We keep getting calls from warehouse owners, marinas and food sites that are plagued by gulls, pigeons and starlings. Netting is dear and plain plastic decoys stop working within a week. I want a robot falcon that perches on a pole, lifts its wings, looks about and plays falcon calls at random times. The people who look after it are site caretakers with a ladder and a set of hex keys. One person has to carry it up, point it in any direction and clamp it by hand, so 5 kg at most with its mount. It should look like a real falcon, about life size, and fit a 600 x 400 x 500 mm box with the wings folded.

It goes on 38 mm or 1 1/2 inch tube. The bird itself should end in a 1 1/8 inch (28.5 mm) lighting-stand spigot, because hire customers have those stands. Supply is 12 V from a battery or adaptor, 36 W at most. Wings should lift at least 50 degrees and the head turn at least 50 degrees each way, and both should keep working in a 15 m/s wind. It lives outside all year, and must survive a 40 m/s storm: reckon on 90 N sideways on the body and 40 N on a wing. If a wing meets a hand it has to give way. Calls and working hours get changed on site without opening the bird, and the calls have to carry across a roof.

We'd build about 60 a year, and I'd like each to cost us no more than £900 in parts and labour. We're a small engineering shop used to short runs, mostly in metal. There's no money for moulds and nobody here does laminating, so please plan round that.

**Design reasoning**

**What the wind asks**

The storm sizes the structure. Its 90 N acts about 200 mm above the foot plate, which is 18 N m at the feet. Across two legs 66 mm apart that is 18 / 0.066 = 273 N of pull in one and push in the other.

The 40 N on a folded wing acts about 101 mm from the hinge line, so each hinge must hold 4.1 N m. In the 15 m/s working wind the pressure is 0.14 kPa. On 0.04 m² of wing that is 5.6 N, or about 0.56 N m at the hinge.

**A metal bird inside a printed one**

The skins could carry the load, but then 18 N m would pass through hot, sunlit plastic thighs. I put a metal chassis inside and let the skins carry only their own wind.

One 4 mm aluminium plate on the centre line would be simplest. At its lowest screw holes 16.5 mm of width is left, with a section modulus of 44 mm³. The 8.8 N m there gives 200 MPa, which is the sheet's yield. Two such plates 33 mm apart take the same moment mostly as pull and push: 8.8 / 0.037 = 238 N on 66 mm², under 4 MPa. A milled leg block, a milled neck bulkhead and two turned braces tie them into a box. The gearbox is 33 mm thick and fits between them.

Pressed dowels locate the block, the bulkhead and the wing brackets. In the plate one dowel of each pair has a round hole and the other a slot that points at it, so their spacing need not be exact.

**Skins without moulds**

Moulds and laminating are ruled out. Thermoforming still needs forms, and it cannot give the inner bosses. Body halves, head, wings and feet are therefore powder-printed in PA12 and painted. The walls are 2.5 mm on body and head and 2 mm on the wings. Printing lets the screw posts, speaker seat, rain lip and electronics bay grow from the skin. Openings for parts that slide in get about 0.3 mm of play. Steel sleeves under the shell and wing screws keep the clamp load off the nylon.

**One motor for both wings**

A hobby servo on each wing is the obvious layout. A standard one stalls near 2 N m, and the storm asks 4.1, so it would be driven backwards. Two strong drives would strain the £900.

I use one 12 V worm gear motor with a shaft on each side. Each shaft turns an 11 mm crank, and a rod with ball ends joins it to a 22 mm lever on the wing's rocker. The ratio 11/22 gives 30 degrees either side of the middle, so 60 degrees of lift, with both wings in step. At 30 rpm a beat takes two seconds.

- **Working torque:** two wings in the wind ask 1.1 N m at the levers, which is 0.56 N m at the crank. Their weight, 0.3 kg at 0.1 m, adds at most 0.15. The motor is limited to 1.15 of its 1.8 N m.
- **Parked in a storm:** the cranks stop at dead centre. The lever's effective arm is 17.9 mm, so the rod carries 4.06 / 0.0179 = about 227 N. That force passes through the crank's axis and does not turn the motor.
- **Bearings:** the rod acts 41 mm from the centre line, outside a bearing at 19.8 mm. One loaded wing puts 227 x 60.8 / 39.6 = 349 N on that bearing. Gear-motor bushes are not made for this, so each crank hub runs in a sealed 6701 ball bearing in the chassis plate, with a static rating of 530 N.

Each wing turns on a 6 mm stainless shaft in two plastic bushes about 40 mm apart. The rocker is milled and black anodised, and its round face rubs in a rubber frame on the shoulder, to keep rain out at every wing angle.

**A head that can be grabbed**

A standard metal-geared servo has ample torque. A 0.2 kg head even 50 mm off its axis asks 0.1 N m, and a 15 m/s wind on 0.014 m² of head about as much again, against 0.6 steady. Its case is the weak point: somebody will hold the bird by its head. The head therefore sits on an 8 mm shaft in two sealed 608 bearings, and a brass Oldham disc passes only torque from the servo. The servo turns 60 degrees each way, and a hardened pin in a slot stops the head at about 65.

The neck gap is 1.5 mm. Behind it a 6 mm lip on the body stands in a well in the head, so rain has to climb to get in.

**Pole, spigot and heading**

The bird ends in a turned 28.5 mm spigot. A milled socket takes it in a 29 mm bore above, and the pole in a 38.6 mm bore below, which suits both tube sizes. The spigot is weakest at its 22 mm groove: 90 N x 244 mm / 1,045 mm³ = 21 MPa.

An M10 screw with a sliding bar clamps the heading. A 60 N hand at 46 mm gives about 1.4 kN, and friction at the screw and the far wall (0.15) then holds some 6 N m. The bird's side area is nearly balanced about the pole. With the wind 40 mm off centre the storm asks 3.6 N m. A set screw in the groove keeps the bird from lifting out. Three turns back release it. Wound right out it could be lost, which would leave the bird to the hand clamp alone, so a 3 mm pin across its thread stops it there. The pin is pressed in after the screw. It reaches 1 mm into the 6 mm hole, and the 3 mm key passes beside it.

The foot plate is 6 mm laser-cut sheet, just large enough to carry the claws. The legs are stainless tubes, each clamped between plate and leg block by an M6 bolt from below.

**Dry electronics and leads**

The board sits in a bay behind a gasketed hatch under the left wing. No lead enters the bay. The board closes a port in the floor on a foam gasket, and sealed headers stand through it into the body. They have 2, 3, 4, 6 and 8 pins, so no plug fits the wrong place. A membrane lets the bay breathe.

The 6 mm supply cable rises between the legs through a gland in the leg block. Ties keep the servo and sensor leads off the cranks. A 66 mm speaker fires down through slots under the tail, out of the rain. Power switch, test button and a capped socket for calls and hours are there too.

**Building and opening it**

1. The neck unit, leg block, motor and braces go between the plates, then the brackets, cranks, rods and rockers. The drive can run on the bench before any skin is on.
2. Spigot, feet and legs join the foot plate, and two long bolts tie them to the chassis.
3. The left half goes on with its board, the plugs go in from the open side, and the right half closes it.
4. Hatch, wings and head follow. The head's set screw is reached through a plugged hole in the nape.

For the board, the left wing is raised or taken off by its two screws, and the hatch opened. For the linkage or servo, wings and head come off and the silicone in the seam is cut.

**Check against the brief**

- **Pole and spigot sizes:** met.
- **Mass, 5 kg:** met by estimate, about 4.0 kg with socket. That leaves 1.0 kg for the changes below.
- **Life size and box:** met, about 510 x 350 x 430 mm with the socket on.
- **Wing lift and head turn, 50 degrees:** met, 60 and 60 each way.
- **Working in 15 m/s:** about 0.7 of 1.15 N m at the crank and 0.2 of 0.6 at the head; to be tested.
- **Storm, wings parked:** the parts worked out above hold a steady load; the wing's shaft, bushes, rocker and bracket are still to be worked out; the printed wings and skins, and the knock when a sprung rod meets its stop, are to be tested.
- **Storm, caught in mid-beat:** missed by the sum, and still to be tested. One motor holds both wings, and 4.1 N m on each lever makes 4.1 N m at the crank, above the gearbox's 1.8. Before release it needs a gear motor that holds well over 4.1 N m at rest; a bigger one may push the plates apart.
- **36 W:** motor 0.86 A, stalled servo 1.5 A and speaker 0.6 A make 2.96 A, or 35.5 W. There is almost no margin; to be tested.
- **Wing gives way to a hand:** missed near both ends of the stroke, elsewhere to be tested. The controller reverses a blocked wing within 0.2 s, but near both ends of the stroke the linkage multiplies the force. I estimate 110 N on a finger between the raised wing and the shoulder, and more in the last few degrees. Before release each rod needs a sprung travel that yields to a hand, and a switch on it that reverses the motor before the solid stop for the storm is reached. A parked wing will then lift in a gale until it meets that stop.
- **Any heading, clamped by hand:** the range is met. Past half a turn the cable must be unplugged and led round the pole. Holding torque is to be tested.
- **Calls and hours changed from outside:** the socket is there; its lead and the software, which also sets the random times, are still to be made and tested.
- **Weather all year, and calls that carry:** to be tested.
- **Looks like a real falcon, and outlasts a decoy:** not shown. The plumage has yet to be worked out in paint, and a trial on a roof must run past the week in which decoys fail.
- **£900:** not costed. One wing motor, a stock servo, standard hardware and no moulds serve it. Prices for the printed and bought parts, and the hours of labour, must be added up before release.

Two weak spots stay open. The crank bearings must line up closely with the gear motor's own bushes: a ring in the left plate centres the gearbox, but how far out the right bearing may lie has to be worked out before release. Deep service means resealing the seam, which is no job for a caretaker with hex keys, so the shop that set the brief must say whether birds may come back to it for that.

Neither of the changes needed before release is in the model yet: it still has plain rods with no spring or switch, and the 1.8 N m gear motor.

design.py (build123d, millimetres) builds the pieces and their assembly, and ends with product, the parts list, where each made piece names the folder of its shop programs. Its other words: bodies: what moves as one, the first standing still; joins: how the copies of a body hold; joints: a tree, each at 0 in the pose drawn; after: joints that move first; holds_by: the pair that keeps a setting, or hand, or load; loops: pins that close a linkage; cables: drawn only; order: each copy with the way it comes from, and how far; show: about six seconds of the product at work; stands: false if it is held, hung or bolted down; mounted: what a wall, door or bench holds; in_place: wound, tied or threaded where it sits; yearly: how many are made in a year; spec: the ratings, loads, sizes and flows of such a product; drives: what moves each axis. Part 1 of 3:

FILE: design.py
import functools
import math

from build123d import *

# The bird's own frame: x forward from the pole's axis, y to its left, z up from the top of the foot plate.

PLATE_Z = 130  # top of the foot plate above the foot of the pole's stub
BIRD = Pos(0, 0, PLATE_Z)
UP, DOWN = (Align.CENTER, Align.CENTER, Align.MIN), (Align.CENTER, Align.CENTER, Align.MAX)
LEFT, RIGHT = SIDES = 1, -1

# ---------------------------------------------------------------- axes
NECK_AT, NECK_RISE = (120, 0, 267), 42  # middle of the neck face; the head's axis above level
NECK = Pos(NECK_AT) * Rot(0, 90 - NECK_RISE, 0)  # z along the head's axis, x toward the throat
NECK_GAP, HEAD_TURN, HEAD_RANGE, HEAD_STOP = 1.5, -30, 60, 65
HINGE_X, HINGE_Y, HINGE_Z, HINGE_PITCH = 67, 54, 249, 20
SHOULDER = Pos(HINGE_X, 0, HINGE_Z) * Rot(0, HINGE_PITCH, 0)  # x along the wing hinges
WING_LIFT = 60
LEG_X, LEG_Y, LEG_LEAN = -14, 33, 6
LEGS = Pos(LEG_X, 0, 0) * Rot(0, -LEG_LEAN, 0)  # z along the legs

# ---------------------------------------------------------------- skins
WALL, WING_WALL = 2.5, 2
NEST = Rot(0, -35, 0)  # body halves and wings lie aslant in the powder bed
# Control net of the body's left side, neck to tail; each row runs from the spine round to the keel.
BODY_NET = [
    [(80, 0, 311), (83, 21, 308), (92, 38, 298), (105, 50, 284), (120, 54, 267), (135, 50, 250), (148, 38, 236), (157, 21, 226), (160, 0, 223)],
    [(67, 0, 308), (70, 23, 304), (78, 43, 291), (89, 55, 273), (106, 58, 252), (125, 54, 232), (143, 42, 215), (155, 23, 206), (157, 0, 206)],
    [(49, 0, 303), (52, 24, 300), (59, 49, 285), (71, 65, 262), (90, 67, 234), (112, 65, 207), (133, 53, 188), (147, 30, 179), (149, 0, 180)],
    [(25, 0, 304), (28, 25, 299), (35, 52, 285), (48, 71, 258), (67, 75, 220), (88, 71, 185), (109, 57, 163), (123, 33, 155), (124, 0, 156)],
    [(5, 0, 296), (8, 25, 292), (15, 52, 279), (28, 72, 253), (43, 75, 209), (60, 71, 171), (77, 59, 150), (87, 34, 144), (88, 0, 144)],
    [(-11, 0, 288), (-8, 25, 284), (-2, 51, 272), (10, 71, 248), (21, 74, 201), (33, 71, 160), (44, 59, 139), (49, 38, 137), (50, 0, 137)],
    [(-24, 0, 281), (-22, 25, 278), (-17, 50, 266), (-6, 70, 243), (4, 73, 193), (11, 68, 143), (19, 58, 118), (24, 44, 118), (27, 0, 119)],
    [(-36, 0, 276), (-34, 25, 273), (-30, 50, 262), (-21, 70, 239), (-9, 73, 185), (-4, 62, 114), (6, 57, 88), (9, 46, 88), (14, 0, 88)],
    [(-46, 0, 271), (-45, 25, 269), (-42, 49, 258), (-33, 69, 235), (-18, 73, 179), (-9, 58, 93), (-2, 54, 60), (-1, 46, 58), (4, 0, 54)],
    [(-56, 0, 266), (-55, 24, 264), (-53, 49, 254), (-45, 68, 232), (-24, 72, 175), (-15, 56, 75), (-5, 54, 51), (-4, 45, 50), (2, 0, 45)],
    [(-65, 0, 261), (-65, 24, 259), (-63, 49, 250), (-56, 67, 228), (-34, 72, 172), (-20, 54, 65), (-19, 54, 49), (-18, 45, 48), (-16, 0, 44)],
    [(-75, 0, 256), (-75, 24, 254), (-73, 48, 246), (-67, 67, 225), (-45, 71, 170), (-26, 56, 74), (-33, 54, 48), (-34, 45, 48), (-36, 0, 46)],
    [(-86, 0, 251), (-85, 24, 250), (-84, 48, 241), (-78, 66, 220), (-53, 71, 170), (-34, 58, 92), (-36, 55, 57), (-36, 46, 56), (-37, 0, 53)],
    [(-97, 0, 246), (-97, 24, 245), (-95, 47, 236), (-90, 65, 216), (-66, 71, 170), (-46, 61, 110), (-42, 57, 85), (-42, 46, 83), (-44, 0, 82)],
    [(-113, 0, 240), (-112, 23, 238), (-110, 47, 229), (-106, 63, 209), (-89, 70, 170), (-72, 65, 133), (-64, 57, 113), (-62, 43, 110), (-62, 0, 109)],
    [(-136, 0, 228), (-135, 23, 227), (-134, 43, 217), (-130, 58, 200), (-120, 67, 168), (-111, 67, 140), (-105, 60, 126), (-103, 39, 124), (-102, 0, 122)],
    [(-166, 0, 211), (-166, 22, 210), (-165, 41, 202), (-164, 55, 186), (-159, 65, 161), (-155, 68, 139), (-151, 62, 128), (-149, 37, 126), (-147, 0, 126)],
    [(-204, 0, 188), (-204, 21, 187), (-205, 39, 181), (-204, 53, 169), (-203, 65, 152), (-202, 70, 136), (-201, 64, 127), (-199, 36, 126), (-198, 0, 126)],
    [(-243, 0, 164), (-244, 21, 164), (-244, 38, 161), (-244, 54, 154), (-244, 66, 144), (-242, 73, 134), (-241, 67, 126), (-240, 35, 126), (-239, 0, 126)],
    [(-281, 0, 144), (-281, 21, 146), (-282, 38, 145), (-281, 53, 144), (-280, 66, 140), (-279, 74, 133), (-278, 68, 127), (-279, 35, 126), (-278, 0, 126)],
    [(-288, 0, 131), (-288, 18, 131), (-288, 34, 131), (-288, 47, 131), (-288, 56, 131), (-288, 62, 130), (-288, 57, 128), (-288, 33, 128), (-288, 0, 128)],
]
TAIL_SOLID = -255  # behind this the tail is too thin to be hollow
# Rings of head and beak: x, z of the top; x, half width, z of the side; x, z of the bottom; roundness (1 an ellipse, less is fuller).
HEAD_RINGS = [(81, 312, 121, 54, 268, 161, 224, 1), (96, 323, 131, 53, 274, 166, 230, 1), (111, 337, 144, 50, 277, 173, 235, 0.9), (142, 336, 159, 43, 278, 183, 238, 0.8),
              (175, 323, 175, 36, 278, 193, 242, 0.8), (201, 304, 192, 27, 274, 201, 247, 0.85), (209, 285, 205, 13, 269, 207, 255, 1), (210, 271, 210, 3, 268, 210, 265, 1)]
BEAK_RINGS = [(188, 274, 177, 27, 250, 183, 243, 1), (209, 279, 191, 28, 249, 196, 243, 1), (217, 265, 206, 15, 252, 205, 245, 0.9), (224, 254, 216, 10, 249, 210, 247, 0.9),
              (222, 241, 216, 6, 242, 210, 243, 0.9), (213, 234, 212, 1.5, 235, 211, 236, 1)]
EYE_AT, EYE_YAW, EYE_D, EYE_RIM, EYE_CROWN, LID_D = (172, 34, 278), 24, 14, 1.5, 3, 17
ORBIT, ORBIT_HALF, ORBIT_DEEP, BROW = ((148, 297), (188, 270)), 11, 2.5, 2  # the leaf-shaped hollow round the eye, corner to corner
NOSTRIL_AT, NOSTRIL_D = (210, 15, 264), 5
THROAT_SEAM, THROAT_SEAM_D = (2, 36), 0.8  # the fine ridge down the throat: first and last section
# Wing, nose to tip: x; y, z of the upper rim; y, z of the lower rim; bulge.
WING_ROWS = [(113, 88, 208, 91, 196, 2), (112, 83, 229, 95, 179, 9), (95, 79, 253, 102, 154, 22), (55, 78, 262, 110, 130, 28), (5, 79, 249, 119, 117, 29), (-48, 90, 228, 129, 119, 26),
             (-107, 107, 209, 142, 128, 21), (-170, 126, 194, 152, 140, 15), (-227, 145, 180, 163, 151, 10), (-269, 161, 170, 170, 159, 6), (-277, 168, 167, 171, 162, 3)]
WING_SECTION = [(0.01, 0), (-0.01, 0.26), (0.08, 0.74), (0.38, 1.05), (0.72, 1.05), (0.96, 0.7), (1.01, 0.24), (0.99, 0)]  # share of the chord, share of the bulge
WING_SOLID = -225  # behind this the tip is solid
# Scalloped edges of the two rows of covert feathers, and the ridge of the outer primary (x, z).
FEATHER_EDGES = [[(-63, 210), (-41, 200), (-22, 194), (-8, 197), (-10, 184), (9, 180), (10, 167), (22, 160), (32, 148)],
                 [(-88, 196), (-69, 183), (-51, 174), (-38, 174), (-28, 163), (-13, 154), (6, 149)]]
FEATHER_STEP, PRIMARY, PRIMARY_RISE = 2, [(-262, 163), (-202, 157), (-146, 151), (-81, 144), (-20, 140)], 1.2
# Feet
ANKLE_H, ANKLE_SLOPE = 28.5, 9  # the rim round the leg
SOLE_DIP, CROTCH_DIP = 4, 20  # the skin runs on under the sole, and falls steeply between the toes, so that it leaves no web
# Rings of the ankle, from above its rim down: height, reach ahead of the leg, reach behind it, half width.
ANKLE_RINGS = [(36, 15, 13, 13), (29, 15.5, 13, 13.5), (23, 19, 14.5, 15), (17, 26, 17, 16)]
# Inner, middle, outer and hind toe: heading and spread of its root on the ankle; x, y, half width and height from root to knuckle; x, y of the claw's tip.
TOES = [(-44, 22, [(28, -11, 7, 13), (44, -15, 6, 11.5), (60, -19, 5, 9.5), (76, -22, 6, 11), (93, -23, 5.5, 11)], (115, -19)),
        (6, 22, [(36, 4, 7, 16), (53, 8, 6, 13), (70, 11, 5, 10.5), (87, 14, 6, 13), (106, 17, 5.5, 11.5)], (124, 17)),
        (56, 22, [(23, 18, 7, 13), (37, 28, 6, 11.5), (51, 37, 5, 9.5), (65, 47, 6, 10.5), (81, 53, 5.5, 10.5)], (103, 53)),
        (180, 50, [(-23, 0, 9, 14), (-30, 0, 7, 13), (-36, 0, 6, 12), (-41, 0, 5.5, 11.5), (-56, 0, 5.5, 11.5)], (-71, 0))]
FLANKS = [(102, 2, 19), (262, 2, -18)]  # between hind toe and front toes: heading on the ankle, and x, y of the sole's edge
TOE_SECTION = [(1, 0.5, None), (0.75, 0.9, 0), (0.5, 1.15, 0.45), (0.25, 0.75, 0.92), (0, 0, 1.05)]  # sole to crown: shares of the spread, the half width and the height
KNUCKLE = [(12, 1), (10.5, 1), (9.5, 0.94), (8.5, 1.01), (7.5, 1.01), (6.5, 0.94), (5.5, 1.01), (3.5, 1.02), (0.5, 0.88), (0, 0.5)]  # two creases and the round end: from the end, and size
CLAW = [(-0.25, 3.8, 9, 1), (0.1, 4.4, 9.5, 0.8), (0.6, 2.9, 6.5, 1), (1, 0.8, 3, 1.4)]  # share of its length, half width, top, underside
FOOT_SCREWS = [(42, 7), (-30, 0)]  # under the middle toe and the hind toe

# ---------------------------------------------------------------- stand
PLATE_T, PLATE_CORNERS, PLATE_R = 6, [(117, 75), (60, 107), (-58, 46), (-86, 40)], 2
COLLAR_D, COLLAR_H = 38, 11
SPIGOT_D, SPIGOT_L = 28.5, 38  # 1 1/8 inch stand spigot
GROOVE_D, GROOVE_W, SPIGOT_SCREW_R, SPIGOT_TAP = 22, 8, 9.5, 13
SOCKET_D, SOCKET_L, LUG_REACH, LUG_W, LUG_R, LUG_HEADING = 51, 78, 40, 18, 3, 216
SOCKET_BORE, POLE_BORE, POLE_DEEP = 29, 38.6, 38  # for a 1 1/8 inch spigot and a painted 38 mm or 1 1/2 inch tube
CLAMP_DOWN, KEEPER_DOWN, GRIPS_DOWN = 11, 27, (52, 67)  # the screws in the lug, from the socket's top
KEEPER_L, KEEPER_PLAY, KEEPER_TURNS = 16, 1, 3  # backed out to its pin, it lets the spigot pass
KEEPER_PIN, KEEPER_PIN_LOW, KEEPER_PIN_GAP = (3, 20), 3.5, 0.2  # across the keeper's thread, below its axis: it stops the screw, and the key passes beside it
POLE_D, POLE_WALL = 38, 2
POLE_SHIFT = (POLE_D - POLE_BORE) / 2  # the set screws press the pole against the far wall
POLE_L = PLATE_Z - PLATE_T - COLLAR_H - SOCKET_L + POLE_DEEP
CLAMP_SHANK, CLAMP_HEAD_D, CLAMP_HEAD_L, CLAMP_RELIEF = 29, 16, 17, (8, 3)
BAR_D, BAR_L, BAR_END_D, BAR_END_L, BAR_TILT, BAR_PLAY = 8, 57, 9, 3, -10, 0.2
LEG_D, LEG_WALL, LEG_L = 20, 2, 77
BAR_TAP, LEG_SEAT = 10, 20.2
TIE_SINK = 0.8  # the leaning tie bolts lie this far inside the plate

# ---------------------------------------------------------------- chassis
INNER, SHEET = 16.5, 4  # half the gap between the chassis plates, and their thickness
OUTER = INNER + SHEET
BLOCK_L, BLOCK_W, BLOCK_LOW, BLOCK_TOP, TONGUE_TOP = 26, 92, 72, 96, 122
BLOCK_SCREWS, CABLE_WAY, GLAND_DEEP, SIDE_TAP = [(-6, 103), (6, 115)], 8, 11, 9.5
DOWEL, DOWEL_PLAY, DOWEL_DEEP = (4, 8), 0.02, 5  # pressed into block, bulkhead and brackets, they locate these on the plates
DOWEL_SLOT = 1  # in the plate, the second dowel of each pair has this much room toward the first
BLOCK_DOWELS = [(-x, z) for x, z in BLOCK_SCREWS]
BRACES, BRACE_D = [(20, 240), (4, 154)], 14  # they tie the two plates into a box
FRONT_POST, POST_D, POST_BORE, POST_FLOOR = (84, 204), 14, 10, 3  # where the shells are screwed on
SHELL_LIMITER, WING_LIMITER, LIMITER_BORE = 7, 6, 4.2  # steel sleeves take the screws' clamp off the nylon
WINDOW_AT, WINDOW_D, PLATE_FILLET = (92, 242), 16, 4
LASHINGS, LASHING_HOLE, LASHING_PITCH = [(0, 236), (-6, 173)], 4, 8  # for the ties of the servo's and the sensor's lead

# ---------------------------------------------------------------- wing drive
THROW, LEVER, LEVER_ANGLE, ROD_L = 11, 22, 150, 64
CRANK_D, CRANK_T, CRANK_Y, CRANK_HUB_D, BORE_PLAY = 32, 8, 24.5, 12, 0.02
CRANK_BEARING_D, CRANK_BEARING_W, CRANK_BEARING_Y, CRANK_SHOULDER_D = 18, 4, 17.8, 13.6  # sealed bearings 6701-2RS take the rods' pull off the gear motor
SEAT_STOCK = 0.5  # their seats in the plates are cut this much small, and bored to H7
CENTRING_T, CENTRING_LEAD = 1, 0.3  # a ring in the left seat holds the gearbox's boss in line with them
BOSS_D, CRANK_BOSS, ROCKER_BOSS, ROCKER_HUB_D = 8, 5, 2, 10  # the rod ends' balls are clamped on solid bosses
ROCKER_R, ROCKER_T, LEVER_TIP, ROCKER_FILLET = 14.5, 12, 5, 3
ARM_TOP, ARM_LOW, ARM_L, ARM_SCREWS = -6, -11.8, 42, (30, 38)  # the arm that carries the wing, from its hinge
BRACKET_T, BRACKET_W, CHEEK_R = 3, 24, 6.5
BRACKET_SCREWS, BRACKET_DOWELS = [(x, y) for x in (-20, -1.5) for y in (-7.5, 7.5)], [(-22, 0), (2, 0)]
HINGE_D, HINGE_FLAT, FLAT_L, CLIP_GROOVE, SHAFT_PLAY = 6, 5.5, 6, (5, 0.75), 0.03
HINGE_SPACER, END_PLAY, CLIP_PLAY = (12, 6.4, 20), 0.2, 0.5  # rocker and spacer fill the room between the bushes' flanges
ROCKER_PLAY, ROCKER_SIDE_PLAY = 0.9, 1.1  # round and beside the rocker in the shell
SEAL_Y, SEAL_T, SEAL_W, SEAL_H, SEAL_WINDOW = 62.5, 1.5, 18, 30, (11.2, 22.8)
SEAL_FLOAT = 0.7  # beside the seal in its seat, so that it centres on the rocker before it is bonded
HOOD = [(57, -SEAL_H / 2), (SEAL_Y, -SEAL_H / 2), (SEAL_Y, SEAL_H / 2), (57, 17)]  # the flat behind the seal (y, z)
SLEEVE_Y, SLEEVE_WALL, SLEEVE_PLAY, REST_Z, REST_BEAD = 77, 3, 0.3, -34, 1.5  # the wing's socket and its rest
MAGNET_D, MAGNET_T, MAGNET_SEAT, SENSOR, SENSOR_SCREWS = 6, 3, 6.1, (30, 10, 3), (26.5, 34.5)
SENSOR_NOSE, SENSOR_RISE = 9.5, 10  # from the crank's axis, and degrees above the hinges' direction

# ---------------------------------------------------------------- neck
BULKHEAD_X, BULKHEAD_Z, BULKHEAD_SCREWS = (-25, 42), (-31, -4), [(-20, -11), (35, -11)]
BULKHEAD_DOWELS, HORN_WAY, HORN_WAY_DEEP = [(x, -22) for x, z in BULKHEAD_SCREWS], 21.5, 19
SERVO_POCKET_DEEP, SERVO_PLAY, SERVO_TAP, FLANGE_TAP, DISC_WAY = 10, 0.8, 9, 6, 19
NECK_SHAFT_D, BEARING_D, BEARING_W, BEARINGS_Z = 8, 22, 7, (-6, 11)  # sealed bearings 608-2RS
HOUSING_D, HOUSING_TOP, FLANGE_D, FLANGE_T, FLANGE_SCREWS = 28, 21.5, 47, 5, (28, 24)
SEAT_PRESS, SHAFT_PRESS, PIN_PRESS = 0.01, 0.005, 0.02  # housing M7, shaft k5
SHOULDER_D, SEAL_BORE, STOP_R, STOP_PIN = 11, 9, 20, (3, 16)
HUB_D, HUB_BORE, HUB_Z, HUB_L, HUB_SCREW_R, NECK_FLAT = 30, 8.05, 28, 12, 11, 7.5
DISC_D, DISC_T, DISC_SLOT, TANG, TANG_DEEP = 18, 8.5, 3.3, 4, 3  # Oldham coupling, driven by two screw heads on the servo's horn
COUPLING_PLAY, COUPLING_FLOAT, BEARING_FLOAT = 0.05, 0.5, 0.15  # across the slots, over the disc, under the lower bearing
KEY_HOLE, NAPE, NAPE_WALL = 5, 52.5, 2  # the plugged hole for the hub's set screw, and how far its sunk seat lies from the axis
DECK_HOLE, LIP_H, WELL_D, WELL_TOP = 49, 6, 57, 8  # rain lip of the body and its well in the head

# ---------------------------------------------------------------- electrics
HATCH_AT, HATCH_TILT, HATCH, HATCH_T = (-26, 74, 195), 10, (140, 76, 22), 2  # length, width, corner radius
HATCH_SCREWS = [(-65, 0), (65, 0), (-36, -33), (36, -33), (-36, 33), (36, 33)]
GASKET_T, HATCH_GAP, HATCH_SPACER_D = 3, 2, 5  # spacers stop the foam at a third squeezed
BAY, BAY_DEEP, BAY_WALL, HATCH_PAD = (120, 55, 8), 18, 2, 24
CHIMNEY, CHIMNEY_R = (0, 29.5), 9  # the rear shell screw's bore passes outside the bay's wall
BOARD, BOARD_T, BOARD_LIFT, BOARD_HOLES = (116, 52, 4), 1.6, 2, [(x, y) for x in (-54, -18, 54) for y in (-22, 22)]
PORT_X, PORT, PORT_GASKET = -36, (28, 34, 3), (36, 44)  # the board closes this opening in the bay's floor, and its headers stand through it
VENT_AT, VENT_HOLE, VENT = (-10, 12), 3, (10, 0.3)  # a membrane lets the bay breathe
# Sealed JST JWPF headers under the board, no two alike: middle and number of pins
HEADERS = {"switch": (-44, 12, 2), "servo": (-44, -11, 3), "supply": (-44, 1, 4), "wing": (-30, -8, 6), "tail": (-30, 8, 8)}
PIN_WORDS = {2: "Two", 3: "Three", 4: "Four", 6: "Six", 8: "Eight"}
SPEAKER_AT, SPEAKER_RING, SPEAKER_RING_T = (-186, 0, 134), (66, 62), 3  # across, bore
SOUND_SLOTS, SOUND_SLOT_W = [(4, 50), (11, 46), (18, 38), (25, 20)], 4  # y and length
BUTTON_AT, BUTTON_TILT, SERVICE_AT, TOGGLE_AT, PANEL = (-112, 28, 122), 7, (-136, 28, 124.5), (-138, -41, 125), 4
BEZEL, BUTTON_CAP, SERVICE_FLATS = 16, 12, 22  # the button is square, the socket's flange a hexagon
KEEL_AT, KEEL_TILT, KEEL_WALL = (-104, -6, 120.8), 11, 3.3  # the screw ahead of the button, which shuts the belly's seam
PRINT_PLAY = 0.3  # round what is set into a sintered piece
PLUG_W, PLUG_T, PLUG_Z, PLUG_HOLE, DRAIN_Y, DRAIN_D = 22, 10, 46.5, 11, 14, 6  # the foam between the legs, and its drains
SEAM_ROWS, SEAM_LIP = {"breast": (0, 2, 19), "belly": (0, 35, 43), "back": (32, 2, 49)}, 6  # strips that align the halves: column, first and last section

# ---------------------------------------------------------------- materials and standard parts
AL, AL_SHEET, STAINLESS, FREE_STEEL = "aluminium 6061-T6", "aluminium 5052-H32", "stainless steel 303", "free-cutting steel 11SMnPb30"
EPDM, BRASS, FOAM = "rubber EPDM", "brass C360", "foam"  # the foam is closed-cell EPDM
CLEAR = {3: 3.4, 4: 4.5, 5: 5.5, 6: 6.6}  # ISO 273
BUTTON_HEADS, CAP_HEADS, KEYS = {3: (5.7, 1.65), 4: (7.6, 2.2), 5: (9.5, 2.75)}, {3: (5.5, 3), 4: (7, 4)}, {3: 2, 4: 2.5, 5: 3, 6: 4}
SCREW_FLANGE = (9.4, 0.8)  # ISO 7380-2, M4
SUNK_HEAD, TIE_HEAD = 2.24, 2  # heads of ISO 10642 and DIN 7991, in diameters
CLINCH_NUTS = {3: (6.3, 1.5, 4.2), 4: (7.9, 2, 5.4)}  # body, its height, shank
INSERT_D, INSERT_L, INSERT_HOLE = 4, 4, 6
GEARBOX, GEARBOX_END, GEARBOX_HOLES = (58, 40, 33), 18, [(x, y) for x in (-35, 13) for y in (-15, 15)]
CAN_D, CAN_L, MOTOR_SHAFT, MOTOR_FLAT, MOTOR_FLAT_L, MOTOR_OUT, MOTOR_BOSS = 31.5, 52, 8, 7, 12, 15, 13
TAGS_X, TAGS_Y = GEARBOX_END - GEARBOX[0] - CAN_L - 8, 10.4
SERVO, SERVO_AXIS, SERVO_UP, SERVO_EARS, SERVO_EAR_T = (40.4, 20, 36.7), 10.1, 10, 54.5, 2.5  # standard-size servo
SERVO_HOLES, SERVO_COLLAR, SPLINE_D, SPLINE_TOP, SPLINE_TEETH = [(x, y) for x in (-34.85, 14.65) for y in (-5, 5)], 11.6, 5.9, 15.4, 25
HORN_D, HORN_T, HORN_HUB, HORN_TOP, HORN_PITCH = 20, 2.5, (9, 5), 17.4, 14  # stock disc horn with four M3 holes
BALL_D, BALL_W, EYE_OUT, EYE_W, STUD_L = 9.52, 7, 14, 5.25, 30  # M4 rod ends and their stud
ROD_END_L, ROD_END_NECK, ROD_END_FLATS, ROD_END_TAP = 24, 7.8, 8, 10
BUSH_D, BUSH_FLANGE, BUSH_FLANGE_T, BUSH_L = 8, 12, 1, 4
SPEAKER_D, SPEAKER_PITCH, SPEAKER_CUT, SPEAKER_TRAY, SPEAKER_FLANGE, SPEAKER_CARD = 66, 53, 61, 19, 0.8, 2
PAD_D, PAD_H = 10, 3
BLANK_HEAD, BLANK_LIP = (9, 1.2), (6.4, 2)  # the nape's plug
STRAP, STRAP_HEAD = (2.5, 1), (5, 4.7, 3.6)  # cable tie
JWPF, JWPF_H, JWPF_MATED, JWPF_WALL = {2: (8.2, 7.1), 3: (8.5, 9.1), 4: (8.5, 11.1), 6: (12.9, 9.9), 8: (12.6, 11.9)}, 17, 24, 1
TOGGLE_CASE, TOGGLE_TAGS, TOGGLE_PIVOT, TOGGLE_THROW, BUTTON_TRAVEL = (13.2, 12.2, 9.7), (4.7, 4.8), 2.9, 12.5, 1.5

# ---------------------------------------------------------------- places worked out from the sizes
ROCKER_HALF = ROCKER_T / 2 + ROCKER_BOSS
ROD_X = -(ROCKER_HALF + BALL_W / 2)
CRANK_HUB_L = CRANK_Y - CRANK_BEARING_Y
CRANK_PILOT = INNER + MOTOR_OUT - MOTOR_FLAT_L - CRANK_BEARING_Y  # the bore is round this deep; its D stops on the end of the shaft's flat
CRANK_BALL_Y = CRANK_Y + CRANK_T + CRANK_BOSS + BALL_W / 2
LEVER_Y, LEVER_Z = LEVER * math.cos(math.radians(LEVER_ANGLE)), LEVER * math.sin(math.radians(LEVER_ANGLE))
CRANK_Z = LEVER_Z - THROW - math.sqrt(ROD_L ** 2 - (CRANK_BALL_Y - HINGE_Y - LEVER_Y) ** 2)  # parked at top dead centre
CHEEKS = -ROCKER_HALF - HINGE_SPACER[2] - END_PLAY - BUSH_FLANGE_T, ROCKER_HALF + END_PLAY + BUSH_FLANGE_T  # inner faces of the hinge bracket
CLIPS_X = CHEEKS[0] - BRACKET_T - CLIP_PLAY - CLIP_GROOVE[1], CHEEKS[1] + BRACKET_T + CLIP_PLAY
SHAFT_X = CLIPS_X[0] - 2, CLIPS_X[1] + CLIP_GROOVE[1] + 2
SERVO_Z = BULKHEAD_Z[0] - SERVO_EAR_T
DISC_Z, DRIVE_SLOT = SERVO_Z + HORN_TOP, CAP_HEADS[3][0] + COUPLING_PLAY
TANG_Z, RECESS_Z = DISC_Z + DISC_T - TANG_DEEP + COUPLING_FLOAT, BEARINGS_Z[0] - BEARING_FLOAT
HUB_TOP, FLANGE_TOP = HUB_Z + HUB_L, BULKHEAD_Z[1] + FLANGE_T


def unit(angle):
    return math.cos(math.radians(angle)), math.sin(math.radians(angle))


def eased(t):
    t = min(max(t, 0), 1)
    return t * t * (3 - 2 * t)


def faired(poles, steps, closed=False):
    """Points on the cubic B-spline of a control polygon, steps to a span."""
    poles = poles[-1:] + poles + poles[:2] if closed else poles
    spans = len(poles) - 3
    knots = list(range(-3, spans + 4)) if closed else [0] * 3 + list(range(spans + 1)) + [spans] * 3
    points = []
    for i in range(spans * steps + (not closed)):
        u, k = i / steps, min(i // steps, spans - 1)
        d = [tuple(p) for p in poles[k:k + 4]]
        for r in (1, 2, 3):
            for j in range(3, r - 1, -1):
                f = (u - knots[k + j]) / (knots[k + j + 4 - r] - knots[k + j])
                d[j] = tuple(a + (b - a) * f for a, b in zip(d[j - 1], d[j]))
        points.append(d[3])
    return points


def sections(net, along, around, closed=True):
    """Even sections through a control net. A closed net is given by its left half, and its sections start at the keel."""
    if closed:
        net = [row[::-1] + [(x, -y, z) for x, y, z in row[1:-1]] for row in net]
    rows = zip(*(faired(list(column), along) for column in zip(*net)))
    return [[Vector(p) for p in faired(list(row), around, closed)] for row in rows]


def raised(rows, height, closed=True):
    """The sections moved outward along the surface's normal by height, a number or a function of the point."""
    last, count = len(rows) - 1, len(rows[0])

    def normal(i, j):
        a, b = (j - 1, (j + 1) % count) if closed else (max(j - 1, 0), min(j + 1, count - 1))
        return (rows[i][b] - rows[i][a]).cross(rows[min(i + 1, last)][j] - rows[max(i - 1, 0)][j]).normalized()

    middle = rows[last // 2]
    way = math.copysign(1, normal(last // 2, count // 2).dot(middle[count // 2] - sum(middle, Vector()) / count))
    return [[p + normal(i, j) * way * (height(p) if callable(height) else height) for j, p in enumerate(row)] for i, row in enumerate(rows)]


def flattened(row, plane=None):
    """A section laid into a plane, its own mean plane if none is given."""
    centre = sum(row, Vector()) / len(row)
    plane = plane or Plane(centre, z_dir=sum(((a - centre).cross(b - centre) for a, b in zip(row, row[1:] + row[:1])), Vector()))
    return [p - plane.z_dir * (p - plane.origin).dot(plane.z_dir) for p in row]


def lofted(rows, closed=True, start=None):
    """The solid through the sections, with flat ends; open sections are closed by their chord."""
    rows = [flattened(rows[0], start), *rows[1:-1], flattened(rows[-1])]
    steps = list(range(len(rows[0]) + closed))
    return Solid.make_loft([Wire([Edge.make_spline(row, periodic=closed, parameters=steps)] + ([] if closed else [Edge.make_line(row[-1], row[0])])) for row in rows])


def ring(x_top, z_top, x_side, half, z_side, x_low, z_low, power):
    """Control points of a half ring from its top, side and bottom points."""
    points = []
    for k in range(9):
        up, out = (abs(v) ** power if abs(v) > 1e-9 else 0 for v in unit(k * 22.5))
        x, z = (x_top, z_top) if k < 4 else (x_low, z_low)
        points.append((x_side + (x - x_side) * up, half * out, z_side + (z - z_side) * up))
    return points


def beside(line, x, z):
    """Distance of (x, z) from a polyline, positive on its left, and how far along the line it lies (0 to 1)."""
    found = []
    for k, ((ax, az), (bx, bz)) in enumerate(zip(line, line[1:])):
        t = min(max(((x - ax) * (bx - ax) + (z - az) * (bz - az)) / ((bx - ax) ** 2 + (bz - az) ** 2), 0), 1)
        gap = math.hypot(x - ax - t * (bx - ax), z - az - t * (bz - az))
        found.append((gap, math.copysign(gap, (bx - ax) * (z - az) - (bz - az) * (x - ax)), (k + t) / (len(line) - 1)))
    return min(found)[1:]


def feathers(p):
    """Relief of the wing: each row of coverts swells toward its edge and steps down there."""
    height = 0
    for edge in FEATHER_EDGES:
        gap, along = beside(edge, p.X, p.Z)
        height += FEATHER_STEP * eased(gap / 6 + 0.5) * eased(1 - gap / 26) * eased(8 * min(along, 1 - along))
    gap, along = beside(PRIMARY, p.X, p.Z)
    return height + PRIMARY_RISE * eased(1 - abs(gap) / 8) * eased(4 * min(along, 1 - along))


def orbit(p):
    """Relief of the face: the hollow round each eye, under its brow."""
    gap, along = beside(ORBIT, p.X, p.Z)
    leaf = math.sin(math.pi * along)
    rim = ORBIT_HALF * leaf
    return (BROW * leaf * eased(1 - abs(gap - rim - 3) / 8) - ORBIT_DEEP * eased((rim - abs(gap)) / 4 + 0.3) * eased(3 * leaf)) * eased(abs(p.Y) / 15)


@functools.cache
def body_sections():
    return sections(BODY_NET, 3, 4)


@functools.cache
def body_skin():
    return lofted(body_sections(), start=Plane(NECK))


@functools.cache
def body_room(wall=WALL):
    rows = [row for row in raised(body_sections(), -wall) if row[0].X > TAIL_SOLID]
    return lofted(rows, start=Plane(NECK).offset(-wall))


@functools.cache
def head_skin(wall=0):
    """The head without its beak, or with wall the room inside it, in the neck's frame and looking ahead."""
    net = [ring(*r) for r in HEAD_RINGS]
    rows = raised(sections(net, 6, 3), lambda p: min(orbit(p), 0) - wall)[2:-5] if wall else raised(sections(net, 9, 5), orbit)
    neck = Plane(NECK)
    return lofted([[neck.to_local_coords(p) for p in row] for row in rows], start=Plane.XY.offset(NECK_GAP + wall))


def beak():
    neck = Plane(NECK)
    return lofted([[neck.to_local_coords(p) for p in row] for row in sections([ring(*r) for r in BEAK_RINGS], 4, 2)])


def throat_seam():
    rows = sections([ring(*r) for r in HEAD_RINGS], 9, 1)[slice(*THROAT_SEAM)]
    with BuildPart() as seam:
        with BuildLine() as path:
            Spline(*[Plane(NECK).to_local_coords(row[0]) for row in rows])
        with BuildSketch(Plane(path.line @ 0, z_dir=path.line % 0)):
            Circle(THROAT_SEAM_D / 2)
        sweep()
    return seam.part


@functools.cache
def wing_skin(wall=0):
    """The left wing closed by its chords, or with wall the hollow, which runs out past the rim."""
    net = [[(x, y0 + (y1 - y0) * f + bulge * h, z0 + (z1 - z0) * f) for f, h in WING_SECTION] for x, y0, z0, y1, z1, bulge in WING_ROWS]
    if not wall:
        return lofted(raised(sections(net, 11, 9, False), feathers, False), False)
    rows = [row for row in raised(sections(net, 5, 4, False), -wall, False)[2:] if row[0].X > WING_SOLID]
    return lofted([[row[0] - Vector(0, 2, 0), *row[1:-1], row[-1] - Vector(0, 2, 0)] for row in rows], False)


def ankle_line(heading):
    """Control points down the ankle, which leans with the leg."""
    c, s = unit(heading)
    return [Vector((ahead if c > 0 else behind) * c - z * math.tan(math.radians(LEG_LEAN)), half * s, z) for z, ahead, behind, half in ANKLE_RINGS]


def toe_lines(heading, spread, rows):
    """Control lines along a toe, over its knuckle and down under the sole, by their heading on the ankle."""
    spine = [Vector(x, y) for x, y, half, high in rows]
    ways = [(spine[min(k + 1, len(rows) - 1)] - spine[max(k - 1, 0)]).normalized() for k in range(len(rows))]
    root, *stations, end = [(Plane(p, x_dir=way, z_dir=(0, 0, 1)), *row[2:]) for p, way, row in zip(spine, ways, rows)]
    lines = {}
    for s in SIDES:
        for share, side, up in TOE_SECTION:
            def point(plane, half, high, back=0, size=1):
                return plane.from_local_coords((-back, s * side * half * size, -SOLE_DIP if up is None else up * high * size))

            crotch = root[0].from_local_coords((0, s * root[1] * 1.25 * math.sin(share * math.pi / 2), root[2] * (1 - 0.65 * share ** 2)))
            under = end[0].from_local_coords((0, s * share * end[1] / 2, -2 * SOLE_DIP))
            first, *rest = [point(*station) for station in stations]
            lines[heading + s * share * spread] = [crotch, first - Vector(0, 0, CROTCH_DIP * (up is None)), *rest, *[point(*end, *ring) for ring in KNUCKLE], under]
    return lines


def in_stretches(points, steps=4):
    """A closed section as a chain of short splines."""
    loop = points + points[:1]
    return Wire([Edge.make_spline(loop[k:k + steps + 1], parameters=list(range(k, k + steps + 1))) for k in range(0, len(points), steps)])


def foot_skin():
    """One skin that flares from the ankle into the four toes."""
    lines = {heading: line for *toe, tip in TOES for heading, line in toe_lines(*toe).items()}
    count = len(lines[TOES[0][0]])
    for heading, x, y in FLANKS:
        lines[heading] = [Vector(x, y, SOLE_DIP), *[Vector(x, y + math.copysign(k, y), -SOLE_DIP) for k in range(count - 2)], Vector(x, y + math.copysign(count, y), -2 * SOLE_DIP)]
    columns = [(ankle_line(heading) + lines[heading])[::-1] for heading in sorted(lines)]
    return Solid.make_loft([in_stretches([Vector(p) for p in faired(list(row), 2, closed=True)]) for row in zip(*(faired(column, 3) for column in columns))])


def claw(root, tip):
    reach = Vector(tip) - Vector(root)
    net = [ring(f * reach.length, top, f * reach.length, half, (top + low) / 2, f * reach.length, low, 1) for f, half, top, low in CLAW]
    return facing(root, (0, 0, 1), reach) * lofted(sections(net, 8, 1))


def facing(origin, z, x=None):
    return Location(Plane(origin, x_dir=x, z_dir=z))


def spot(frame, *point):
    return (frame * Pos(*point)).position


def side_view(frame, points):
    return [(p.X, p.Z) for p in (spot(frame, x, 0, z) for x, z in points)]


def across(xz, y, side):
    """A place on one side of the bird, with z pointing outward."""
    return facing((xz[0], side * y, xz[1]), (0, side, 0), (1, 0, 0))


FLIP = Rot(180, 0, 0)
HEAD = NECK * Rot(0, 0, HEAD_TURN)
SERVO_PLACE = NECK * Pos(0, 0, SERVO_Z) * Rot(0, 0, 180)
MOTOR = SHOULDER * facing((ROD_X, INNER, CRANK_Z), (0, 1, 0), (1, 0, 0))
SOCKET = Pos(0, 0, -PLATE_T - COLLAR_H) * Rot(0, 0, LUG_HEADING)  # top of the socket, x along its lug
CLAMP = SOCKET * facing((SPIGOT_D / 2, 0, -CLAMP_DOWN), (1, 0, 0), (0, 0, 1)) * Rot(0, 0, BAR_TILT)
KEEPER = SOCKET * facing((GROOVE_D / 2 + KEEPER_PLAY + KEEPER_L, 0, -KEEPER_DOWN), (1, 0, 0))
KEEPER_PIN_AT = facing((GROOVE_D / 2 + KEEPER_PLAY + KEEPER_L + KEEPER_TURNS + KEEPER_PIN_GAP + KEEPER_PIN[0] / 2, KEEPER_PIN[1] / 2, -KEEPER_DOWN - KEEPER_PIN_LOW), (0, 1, 0))  # in the socket's frame
BAR = CLAMP * facing((CLAMP_HEAD_D / 2, 0, CLAMP_SHANK + CLAMP_HEAD_L / 2), (1, 0, 0))
HATCH_PLACE = facing(HATCH_AT, (0, 1, 0), (unit(HATCH_TILT)[0], 0, unit(HATCH_TILT)[1]))
BOARD_PLACE = HATCH_PLACE * Pos(0, 0, BOARD_LIFT - BAY_DEEP)
BAY_FLOOR = HATCH_PLACE * Pos(0, 0, -BAY_DEEP)
KEEL = Pos(KEEL_AT) * Rot(0, KEEL_TILT, 0) * FLIP
NAPE_SEAT = facing((-NAPE, 0, HUB_Z + HUB_L / 2), (-1, 0, 0))  # in the head's frame
SPEAKER = Pos(SPEAKER_AT) * FLIP
BUTTON, SERVICE, TOGGLE = Pos(BUTTON_AT) * Rot(0, BUTTON_TILT, 0) * FLIP, Pos(SERVICE_AT) * FLIP, Pos(TOGGLE_AT) * FLIP
ROCKERS = {s: SHOULDER * facing((0, s * HINGE_Y, 0), (s, 0, 0), (0, s, 0)) for s in SIDES}  # x outward, y up
CRANKS = {s: SHOULDER * facing((ROD_X, s * CRANK_Y, CRANK_Z), (0, s, 0), (0, 0, 1)) for s in SIDES}  # x toward the crank pin
BRACKETS = {s: SHOULDER * facing((0, s * OUTER, 0), (0, s, 0), (1, 0, 0)) for s in SIDES}
SEALS = {s: SHOULDER * facing((0, s * SEAL_Y, 0), (0, s, 0), (1, 0, 0)) for s in SIDES}
PINS = [CRANKS[s] * Pos(THROW, 0, CRANK_T + CRANK_BOSS) for s in SIDES] + [SHOULDER * facing((-ROCKER_HALF, s * (HINGE_Y + LEVER_Y), LEVER_Z), (-1, 0, 0)) for s in SIDES]
BALLS = [spot(pin, 0, 0, BALL_W / 2) for pin in PINS]
RODS = {s: facing(BALLS[k], BALLS[k + 2] - BALLS[k], Plane(SHOULDER).x_dir) for k, s in enumerate(SIDES)}  # from the crank's ball to the lever's
EYES = {s: NECK.inverse() * facing((EYE_AT[0], s * EYE_AT[1], EYE_AT[2]), (unit(EYE_YAW)[1], s * unit(EYE_YAW)[0], 0)) * Pos(0, 0, -1) for s in SIDES}
TIES = [LEGS * Pos(0, s * LEG_Y, TIE_SINK - PLATE_T) * FLIP for s in SIDES]
FOOT_HOLES = [(LEG_X + x, s * (LEG_Y + y)) for s in SIDES for x, y in FOOT_SCREWS]
SPIGOT_HOLES = [tuple(SPIGOT_SCREW_R * v for v in unit(angle)) for angle in (0, 120, 240)]
# Holes of the chassis plates (x, z).
AT_BLOCK, AT_BULKHEAD, AT_BRACKET = side_view(LEGS, BLOCK_SCREWS), side_view(NECK, BULKHEAD_SCREWS), side_view(SHOULDER, BRACKET_SCREWS)
INNER_DOWELS, OUTER_DOWELS = side_view(LEGS, BLOCK_DOWELS) + side_view(NECK, BULKHEAD_DOWELS), side_view(SHOULDER, BRACKET_DOWELS)
POSTS = [FRONT_POST, (spot(HATCH_PLACE, *CHIMNEY).X, spot(HATCH_PLACE, *CHIMNEY).Z)]
AT_CRANK, *AT_SENSOR = side_view(SHOULDER * Pos(ROD_X, 0, CRANK_Z) * Rot(0, -SENSOR_RISE, 0), [(r, 0) for r in (0, *SENSOR_SCREWS)])
AT_MOTOR = side_view(SHOULDER, [(ROD_X + x, CRANK_Z + z) for x, z in GEARBOX_HOLES])
CHASSIS = (side_view(LEGS, [(-BLOCK_L / 2, TONGUE_TOP), (-BLOCK_L / 2, BLOCK_TOP + 1), (BLOCK_L / 2, BLOCK_TOP + 1), (BLOCK_L / 2, TONGUE_TOP)])
           + side_view(NECK, [(BULKHEAD_X[1], BULKHEAD_Z[0]), (BULKHEAD_X[1], BEARINGS_Z[0]), (BULKHEAD_X[0], BEARINGS_Z[0])]) + side_view(SHOULDER, [(-36, 14), (-90, -61)]))
SENSOR_PLACE = SHOULDER * facing((ROD_X, -OUTER, CRANK_Z), (0, -1, 0), (1, 0, 0)) * Rot(0, 0, SENSOR_RISE)
MAGNET_AT = tuple(THROW * v for v in unit(SENSOR_RISE - 90))  # in the crank; over the sensor when it is parked
DOWELS = [place for s in SIDES for place in [across(xz, OUTER, s) * FLIP for xz in INNER_DOWELS] + [across(xz, INNER, s) for xz in OUTER_DOWELS]]
DOWEL_PAIRS = [INNER_DOWELS[:2], INNER_DOWELS[2:], OUTER_DOWELS]
WING_SCREWS = [SHOULDER * Pos(0, s * (HINGE_Y + y), ARM_LOW - SLEEVE_WALL) * FLIP for s in SIDES for y in ARM_SCREWS]
HEADER_PLACES = {name: BOARD_PLACE * Pos(x, y) * FLIP for name, (x, y, pins) in HEADERS.items()}
SUPPLY_PLUG = facing((-12, -85, 10 - PLATE_Z), (-1, 0.2, 0))


def grid(x, y):
    return [Pos(i * x / 2, j * y / 2) for j in (-1, 1) for i in (-1, 1)]


# ---------------------------------------------------------------- shells
def half_shell(hatch):
    """The left half of the body with all that both halves have; with hatch, also the bay for the board."""
    with BuildPart() as pads:
        with BuildSketch(Plane(SHOULDER * facing((0, 0, 0), (1, 0, 0), (0, 1, 0)))):
            Polygon(*HOOD, align=None)
        extrude(amount=SEAL_W / 2, both=True)
        with Locations(SHOULDER * facing((0, SLEEVE_Y - PAD_H, REST_Z), (0, 1, 0))):
            Cylinder(PAD_D / 2 + 1, WALL, align=DOWN)
        if hatch:
            with BuildSketch(Plane(HATCH_PLACE)):
                RectangleRounded(*HATCH)
            extrude(amount=-HATCH_PAD)
    with BuildPart() as bosses:
        with Locations(SEALS[LEFT] * Pos(0, 2, -WALL)):
            Box(SEAL_W + 2 * WALL, SEAL_H + 2, 15, align=UP)
        with Locations(*[across(post, OUTER, LEFT) for post in POSTS]):
            Cylinder(POST_D / 2, 65, align=UP)
        with Locations((SPEAKER_AT[0], 0, SPEAKER_AT[2] - SPEAKER_CARD)):
            Cylinder(SPEAKER_D / 2, 10, align=DOWN)
            Cylinder(SPEAKER_CUT / 2 - 1, 10, align=DOWN, mode=Mode.SUBTRACT)
            with Locations((0, 0, SPEAKER_CARD - SPEAKER_FLANGE)), GridLocations(SPEAKER_PITCH, SPEAKER_PITCH, 2, 2):
                Cylinder(3.5, 10, align=DOWN)
            with GridLocations(SPEAKER_PITCH, SPEAKER_PITCH, 2, 2):
                Cylinder(5, 10, align=DOWN)
        if hatch:
            with BuildSketch(Plane(HATCH_PLACE).offset(-INSERT_HOLE - 2)):
                RectangleRounded(HATCH[0] - 1, HATCH[1] - 1, HATCH[2])
            extrude(amount=15)
            with BuildSketch(Plane(HATCH_PLACE)):
                RectangleRounded(BAY[0] + 2 * BAY_WALL, BAY[1] + 2 * BAY_WALL, BAY[2] + BAY_WALL)
            extrude(amount=-BAY_DEEP - BAY_WALL)
    with BuildPart() as half:
        add(body_skin())
        add(pads.part)
        add(body_room() - bosses.part, mode=Mode.SUBTRACT)
        with Locations(NECK):  # rain lip round the neck bearing
            Cylinder(DECK_HOLE / 2 + WALL, LIP_H, align=UP)
            Cylinder(DECK_HOLE / 2, 2 * LIP_H + 1, mode=Mode.SUBTRACT)
        split(bisect_by=Plane.XZ, keep=Keep.BOTTOM)
        with Locations(SEALS[LEFT]):  # seat of the wing seal, and the way of the rocker
            Box(SEAL_W + 2 * SEAL_FLOAT, SEAL_H + 2 * PRINT_PLAY, 10, align=UP, mode=Mode.SUBTRACT)
            Box(ROCKER_T + 2 * ROCKER_SIDE_PLAY, SEAL_WINDOW[1] + 2, 20, mode=Mode.SUBTRACT)
        with Locations(ROCKERS[LEFT]):
            Cylinder(ROCKER_R + ROCKER_PLAY, ROCKER_T + 2 * ROCKER_SIDE_PLAY, mode=Mode.SUBTRACT)
            Cylinder(CHEEK_R + ROCKER_PLAY, 2 * SHAFT_X[1], mode=Mode.SUBTRACT)  # room for the spacer and the bracket's front cheek
        with Locations(*[across(post, OUTER, LEFT) for post in POSTS]):
            Cylinder(SHELL_LIMITER / 2, POST_FLOOR, align=UP, mode=Mode.SUBTRACT)
            with Locations((0, 0, POST_FLOOR)):
                Cylinder(POST_BORE / 2, 65, align=UP, mode=Mode.SUBTRACT)
        with BuildSketch(Plane(LEGS)):  # open toward the seam, so that the half slides off its leg
            SlotCenterToCenter(2 * LEG_Y, LEG_D + 2 * PRINT_PLAY, rotation=90)
        extrude(amount=BLOCK_LOW - 12, mode=Mode.SUBTRACT)
        with BuildSketch(Plane.XY.offset(SPEAKER_AT[2])):
            for y, length in SOUND_SLOTS:
                with Locations((SPEAKER_AT[0], y)):
                    SlotOverall(length, SOUND_SLOT_W)
        extrude(amount=-12, mode=Mode.SUBTRACT)
        with Locations(*[SPEAKER * Pos(x * SPEAKER_PITCH / 2, -SPEAKER_PITCH / 2, 10) for x in (-1, 1)]):
            CounterBoreHole(CLEAR[3] / 2, 3.2, SPEAKER_RING_T, 10)
    return half.part


def seam_strip(column, first, last):
    """A strip inside the seam: grown to the left half, it slides under the right one."""
    with BuildPart() as strip:
        for depth, width in ((WALL / 2, SEAM_LIP), (WALL + 0.7, -SEAM_LIP)):
            edges = [[(row[column].X, row[column].Z) for row in raised(body_sections(), -d)[first:last]] for d in (depth, 2 * WALL)]
            with BuildSketch(Plane.XZ.offset(-0.5)):
                with BuildLine():
                    for edge in edges:
                        Spline(*edge)
                    for end in (0, -1):
                        Line(edges[0][end], edges[1][end])
                make_face()
            extrude(amount=width, dir=(0, 1, 0))
    return strip.part


def nested(shell):
    with BuildPart() as piece:
        add(NEST * shell)
    return piece.part


def bay_outline():
    with BuildSketch() as outline:
        RectangleRounded(*BAY)
        with Locations(CHIMNEY):
            Circle(CHIMNEY_R, mode=Mode.SUBTRACT)
    return outline.sketch


def make_left_body():
    with BuildPart() as body:
        add(half_shell(hatch=True))
        add([seam_strip(*rows) for rows in SEAM_ROWS.values()])
        extrude(HATCH_PLACE * bay_outline(), amount=-BAY_DEEP, mode=Mode.SUBTRACT)
        with Locations(BOARD_PLACE), Locations(*BOARD_HOLES):
            Cylinder(INSERT_D, INSERT_L + 1 + BAY_WALL, align=DOWN)
            Hole(INSERT_D / 2, INSERT_L + 1)
        with Locations(HATCH_PLACE), Locations(*HATCH_SCREWS):
            Hole(INSERT_D / 2, INSERT_HOLE)
        with BuildSketch(Plane(BAY_FLOOR)):
            with Locations((PORT_X, 0)):
                RectangleRounded(*PORT)
            with Locations(VENT_AT):
                Circle(VENT_HOLE / 2)
        extrude(amount=-BAY_WALL, mode=Mode.SUBTRACT)
        with Locations(KEEL * Pos(0, 0, -KEEL_WALL)):  # lug for the keel screw, on the belly's strip
            Cylinder(INSERT_D, INSERT_HOLE + 1, align=DOWN)
            Hole(INSERT_D / 2, INSERT_HOLE)
        for place, pad, thread_d in ((BUTTON, 21, 12), (SERVICE, 25, 16)):
            with Locations(place):
                Cylinder(pad / 2, PANEL, align=DOWN)
                Hole((thread_d + PRINT_PLAY) / 2, PANEL)
    return nested(body.part)

def make_right_body():
    with BuildPart() as body:
        add(mirror(half_shell(hatch=False), mode=Mode.PRIVATE))
        with Locations(TOGGLE):
            Cylinder(10, PANEL, align=DOWN)
            with GridLocations(0, TOGGLE_CASE[1] + 2 * PRINT_PLAY + 2, 1, 2):  # ribs that keep the switch from turning
                Box(8, 2, PANEL + 3, align=DOWN)
            Hole((6 + PRINT_PLAY) / 2, PANEL)
        with Locations(KEEL):
            Cylinder(INSERT_D, KEEL_WALL, align=DOWN)
            Hole(CLEAR[3] / 2, KEEL_WALL)
    return nested(body.part)


def make_head():
    """In the neck's frame, looking ahead."""
    with BuildPart() as core:  # well over the rain lip, tower for the hub, and four ribs
        Cylinder(WELL_D / 2 + WALL, WELL_TOP + WALL, align=UP)
        Cylinder(HUB_D / 2 + PRINT_PLAY + WALL, HUB_TOP + INSERT_HOLE + 1, align=UP)
        with Locations((0, 0, 1)), PolarLocations(HUB_D / 2, 4, start_angle=45):
            Box(60, 2, HUB_Z - 6, align=(Align.MIN, Align.CENTER, Align.MIN))
        with Locations(*EYES.values()):
            Cylinder(LID_D / 2 + 0.5, 2 * WALL)
        with Locations(NAPE_SEAT * Pos(0, 0, -NAPE_WALL)):
            Cylinder(BLANK_HEAD[0] / 2 + WALL, 3 * WALL, align=UP)
    with BuildPart() as head:
        add(head_skin())
        add(beak())
        add(throat_seam())
        with Locations(*EYES.values()):
            Cone(LID_D / 2 + 1, LID_D / 2 - 0.7, 4)
        add(head_skin(WALL) - core.part, mode=Mode.SUBTRACT)
        with Locations(*EYES.values()):
            Cylinder((EYE_D + PRINT_PLAY) / 2, 8, align=UP, mode=Mode.SUBTRACT)
        with Locations(*[NECK.inverse() * Pos(NOSTRIL_AT[0], s * NOSTRIL_AT[1], NOSTRIL_AT[2]) for s in SIDES]):
            Sphere(NOSTRIL_D / 2, mode=Mode.SUBTRACT)
        Cylinder(WELL_D / 2, WELL_TOP, align=UP, mode=Mode.SUBTRACT)
        Cylinder(HUB_D / 2 + PRINT_PLAY, HUB_TOP, align=UP, mode=Mode.SUBTRACT)
        with Locations((0, HUB_SCREW_R, HUB_TOP), (0, -HUB_SCREW_R, HUB_TOP)):
            Cylinder(INSERT_D / 2, INSERT_HOLE, align=UP, mode=Mode.SUBTRACT)
        with BuildSketch(Plane.XY.offset(WELL_TOP)):  # the stop pin's slot
            SlotArc(Edge.make_circle(STOP_R, start_angle=180 - HEAD_STOP, end_angle=180 + HEAD_STOP), STOP_PIN[0] + 1)
        extrude(amount=2 * WALL, mode=Mode.SUBTRACT)
        with Locations(NAPE_SEAT):  # for the hub's key
            Cylinder(BLANK_HEAD[0] / 2 + PRINT_PLAY, 2 * WALL, align=UP, mode=Mode.SUBTRACT)
            Hole(KEY_HOLE / 2, NAPE)
        with PolarLocations(WELL_D / 2 + 12, 4):  # powder and water leave here
            Cylinder(4, NECK_GAP + WALL + 1, align=UP, mode=Mode.SUBTRACT)
    return head.part


@functools.cache
def make_left_wing():
    low, top, width = ARM_LOW - SLEEVE_WALL, ARM_TOP + SLEEVE_WALL, ROCKER_T + 2 * SLEEVE_WALL
    with BuildPart() as mount:  # socket for the rocker's arm, two ribs, and the finger that lies on the rest pad
        with BuildSketch(Plane.YZ):
            Polygon((SLEEVE_Y, REST_Z - PAD_D / 2), (130, REST_Z - PAD_D / 2), (130, top), (SLEEVE_Y, top), align=None)
        extrude(amount=width / 2, both=True)
        with BuildSketch(Plane.YZ):
            Polygon((SLEEVE_Y + 2, REST_Z - PAD_D), (130, REST_Z - PAD_D), (130, low), (SLEEVE_Y + 2, low), align=None)
        extrude(amount=width / 2 - WING_WALL, both=True, mode=Mode.SUBTRACT)
        with BuildSketch(Plane.YZ), Locations((SLEEVE_Y + REST_BEAD, REST_Z - PAD_D / 2)):  # a round edge, in case it closes on a hand
            Circle(REST_BEAD)
        extrude(amount=width / 2, both=True)
    with BuildPart() as wing:
        add(wing_skin())
        add(wing_skin(WING_WALL) - SHOULDER * mount.part, mode=Mode.SUBTRACT)
        add(SHOULDER * mount.part.split(Plane.XZ.offset(-SLEEVE_Y - 16)))
        with Locations(SHOULDER * facing((0, HINGE_Y + ARM_L + SLEEVE_PLAY, (ARM_TOP + ARM_LOW + SLEEVE_PLAY) / 2), (0, 1, 0), (1, 0, 0))):
            Box(ROCKER_T + 2 * SLEEVE_PLAY, ARM_TOP - ARM_LOW + SLEEVE_PLAY, ARM_L, align=DOWN, mode=Mode.SUBTRACT)
        with Locations(*WING_SCREWS[:2]):
            Hole(WING_LIMITER / 2, SLEEVE_WALL)
    return nested(wing.part)


def make_right_wing():
    with BuildPart() as wing:
        mirror(make_left_wing())
    return wing.part


@functools.cache
def make_left_foot():
    with BuildPart() as foot:
        add(foot_skin())
        split(bisect_by=Plane.XY)
        split(bisect_by=Plane(Rot(0, -ANKLE_SLOPE, 0)).offset(ANKLE_H), keep=Keep.BOTTOM)
        add([claw(rows[-1][:2], tip) for heading, spread, rows, tip in TOES])
        with Locations(Rot(0, -LEG_LEAN, 0)):
            Cylinder(LEG_D / 2 + PRINT_PLAY, 3 * ANKLE_H, mode=Mode.SUBTRACT)
        with Locations(*FOOT_SCREWS):
            Cylinder(INSERT_D / 2, INSERT_HOLE, align=UP, mode=Mode.SUBTRACT)
    return foot.part


def make_right_foot():
    with BuildPart() as foot:
        mirror(make_left_foot())
    return foot.part


# ---------------------------------------------------------------- stand
def turned(profile):
    """A solid turned about z from its profile (radius, z)."""
    with BuildPart() as piece:
        with BuildSketch(Plane.XZ):
            Polygon(*profile, align=None)
        revolve(axis=Axis.Z)
    return piece.part


def make_pole():
    with BuildPart() as pole:
        with BuildSketch():
            Circle(POLE_D / 2)
            Circle(POLE_D / 2 - POLE_WALL, mode=Mode.SUBTRACT)
        extrude(amount=POLE_L)
    return pole.part


def socket_outline():
    with BuildSketch() as outline:
        with BuildLine():
            lean = math.degrees(math.acos(SOCKET_D / 2 / math.hypot(LUG_REACH, LUG_W / 2)) + math.atan2(LUG_W / 2, LUG_REACH))
            back = CenterArc((0, 0), SOCKET_D / 2, lean, 360 - 2 * lean)
            Polyline(back @ 1, (LUG_REACH, -LUG_W / 2), (LUG_REACH, LUG_W / 2), back @ 0)
        make_face()
        fillet(outline.vertices().group_by(Axis.X)[-1], LUG_R)
    return outline.sketch


def make_socket():
    with BuildPart() as socket:
        extrude(socket_outline(), amount=-SOCKET_L, dir=(0, 0, 1))
        CounterSinkHole(SOCKET_BORE / 2, SOCKET_BORE / 2 + 1, SOCKET_L, 90)
        with Locations(Pos(0, 0, -SOCKET_L) * FLIP):
            CounterSinkHole(POLE_BORE / 2, POLE_BORE / 2 + 1, POLE_DEEP, 90)
        for d, down in ((10, CLAMP_DOWN), (6, KEEPER_DOWN), *[(6, grip) for grip in GRIPS_DOWN]):
            with Locations(facing((LUG_REACH, 0, -down), (1, 0, 0))):
                Hole(d / 2, LUG_REACH)
        with Locations(KEEPER_PIN_AT):  # the lug's side is aslant, so the pin's hole starts on a small flat
            Cylinder(KEEPER_PIN[0], LUG_W, align=UP, mode=Mode.SUBTRACT)
            Hole((KEEPER_PIN[0] - PIN_PRESS) / 2, 2 * LUG_W)
    return socket.part


def make_spigot():
    r, end, groove = SPIGOT_D / 2, -COLLAR_H - SPIGOT_L, -COLLAR_H - KEEPER_DOWN
    with BuildPart() as spigot:
        add(turned([(0, 0), (COLLAR_D / 2, 0), (COLLAR_D / 2, -COLLAR_H), (r, -COLLAR_H), (r, groove + GROOVE_W / 2), (GROOVE_D / 2, groove + GROOVE_W / 2),
                    (GROOVE_D / 2, groove - GROOVE_W / 2), (r, groove - GROOVE_W / 2), (r, end + 1), (r - 1, end), (0, end)]))
        with Locations(*SPIGOT_HOLES):
            Hole(3, SPIGOT_TAP)
    return spigot.part


def make_clamp_screw():
    relief, top = CLAMP_SHANK - CLAMP_RELIEF[1], CLAMP_SHANK + CLAMP_HEAD_L
    with BuildPart() as screw:
        add(turned([(0, 0), (4, 0), (5, 1), (5, relief), (CLAMP_RELIEF[0] / 2, relief), (CLAMP_RELIEF[0] / 2, CLAMP_SHANK), (CLAMP_HEAD_D / 2, CLAMP_SHANK),
                    (CLAMP_HEAD_D / 2, top - 1), (CLAMP_HEAD_D / 2 - 1, top), (0, top)]))
        with Locations(facing((0, 0, CLAMP_SHANK + CLAMP_HEAD_L / 2), (1, 0, 0))):
            Hole((BAR_D + BAR_PLAY) / 2)
    return screw.part


def make_tommy_bar():
    end = BAR_END_L - BAR_L
    with BuildPart() as bar:
        add(turned([(0, 0), (BAR_D / 2 - 0.3, 0), (BAR_D / 2, -0.3), (BAR_D / 2, end), (BAR_END_D / 2, end), (BAR_END_D / 2, -BAR_L), (0, -BAR_L)]))
        Hole(2.5, BAR_TAP)
    return bar.part


def plate_outline():
    with BuildSketch() as outline:
        Polygon(*PLATE_CORNERS, *[(x, -y) for x, y in PLATE_CORNERS[::-1]], align=None)
        fillet(outline.vertices(), PLATE_R)
    return outline.sketch


def make_foot_plate():
    with BuildPart() as plate:
        extrude(plate_outline(), amount=-PLATE_T, dir=(0, 0, 1))
        with Locations(*SPIGOT_HOLES):
            CounterSinkHole(CLEAR[6] / 2, 3 * SUNK_HEAD, PLATE_T, 90)
        with Locations(*[Pos(x, y, -PLATE_T) * FLIP for x, y in FOOT_HOLES]):
            CounterSinkHole(CLEAR[3] / 2, 1.5 * SUNK_HEAD, PLATE_T, 90)
        with Locations(*[tie * Pos(0, 0, 2) for tie in TIES]):
            CounterSinkHole(CLEAR[6] / 2, 3 * TIE_HEAD + 2, 2 * PLATE_T, 90)
    return plate.part
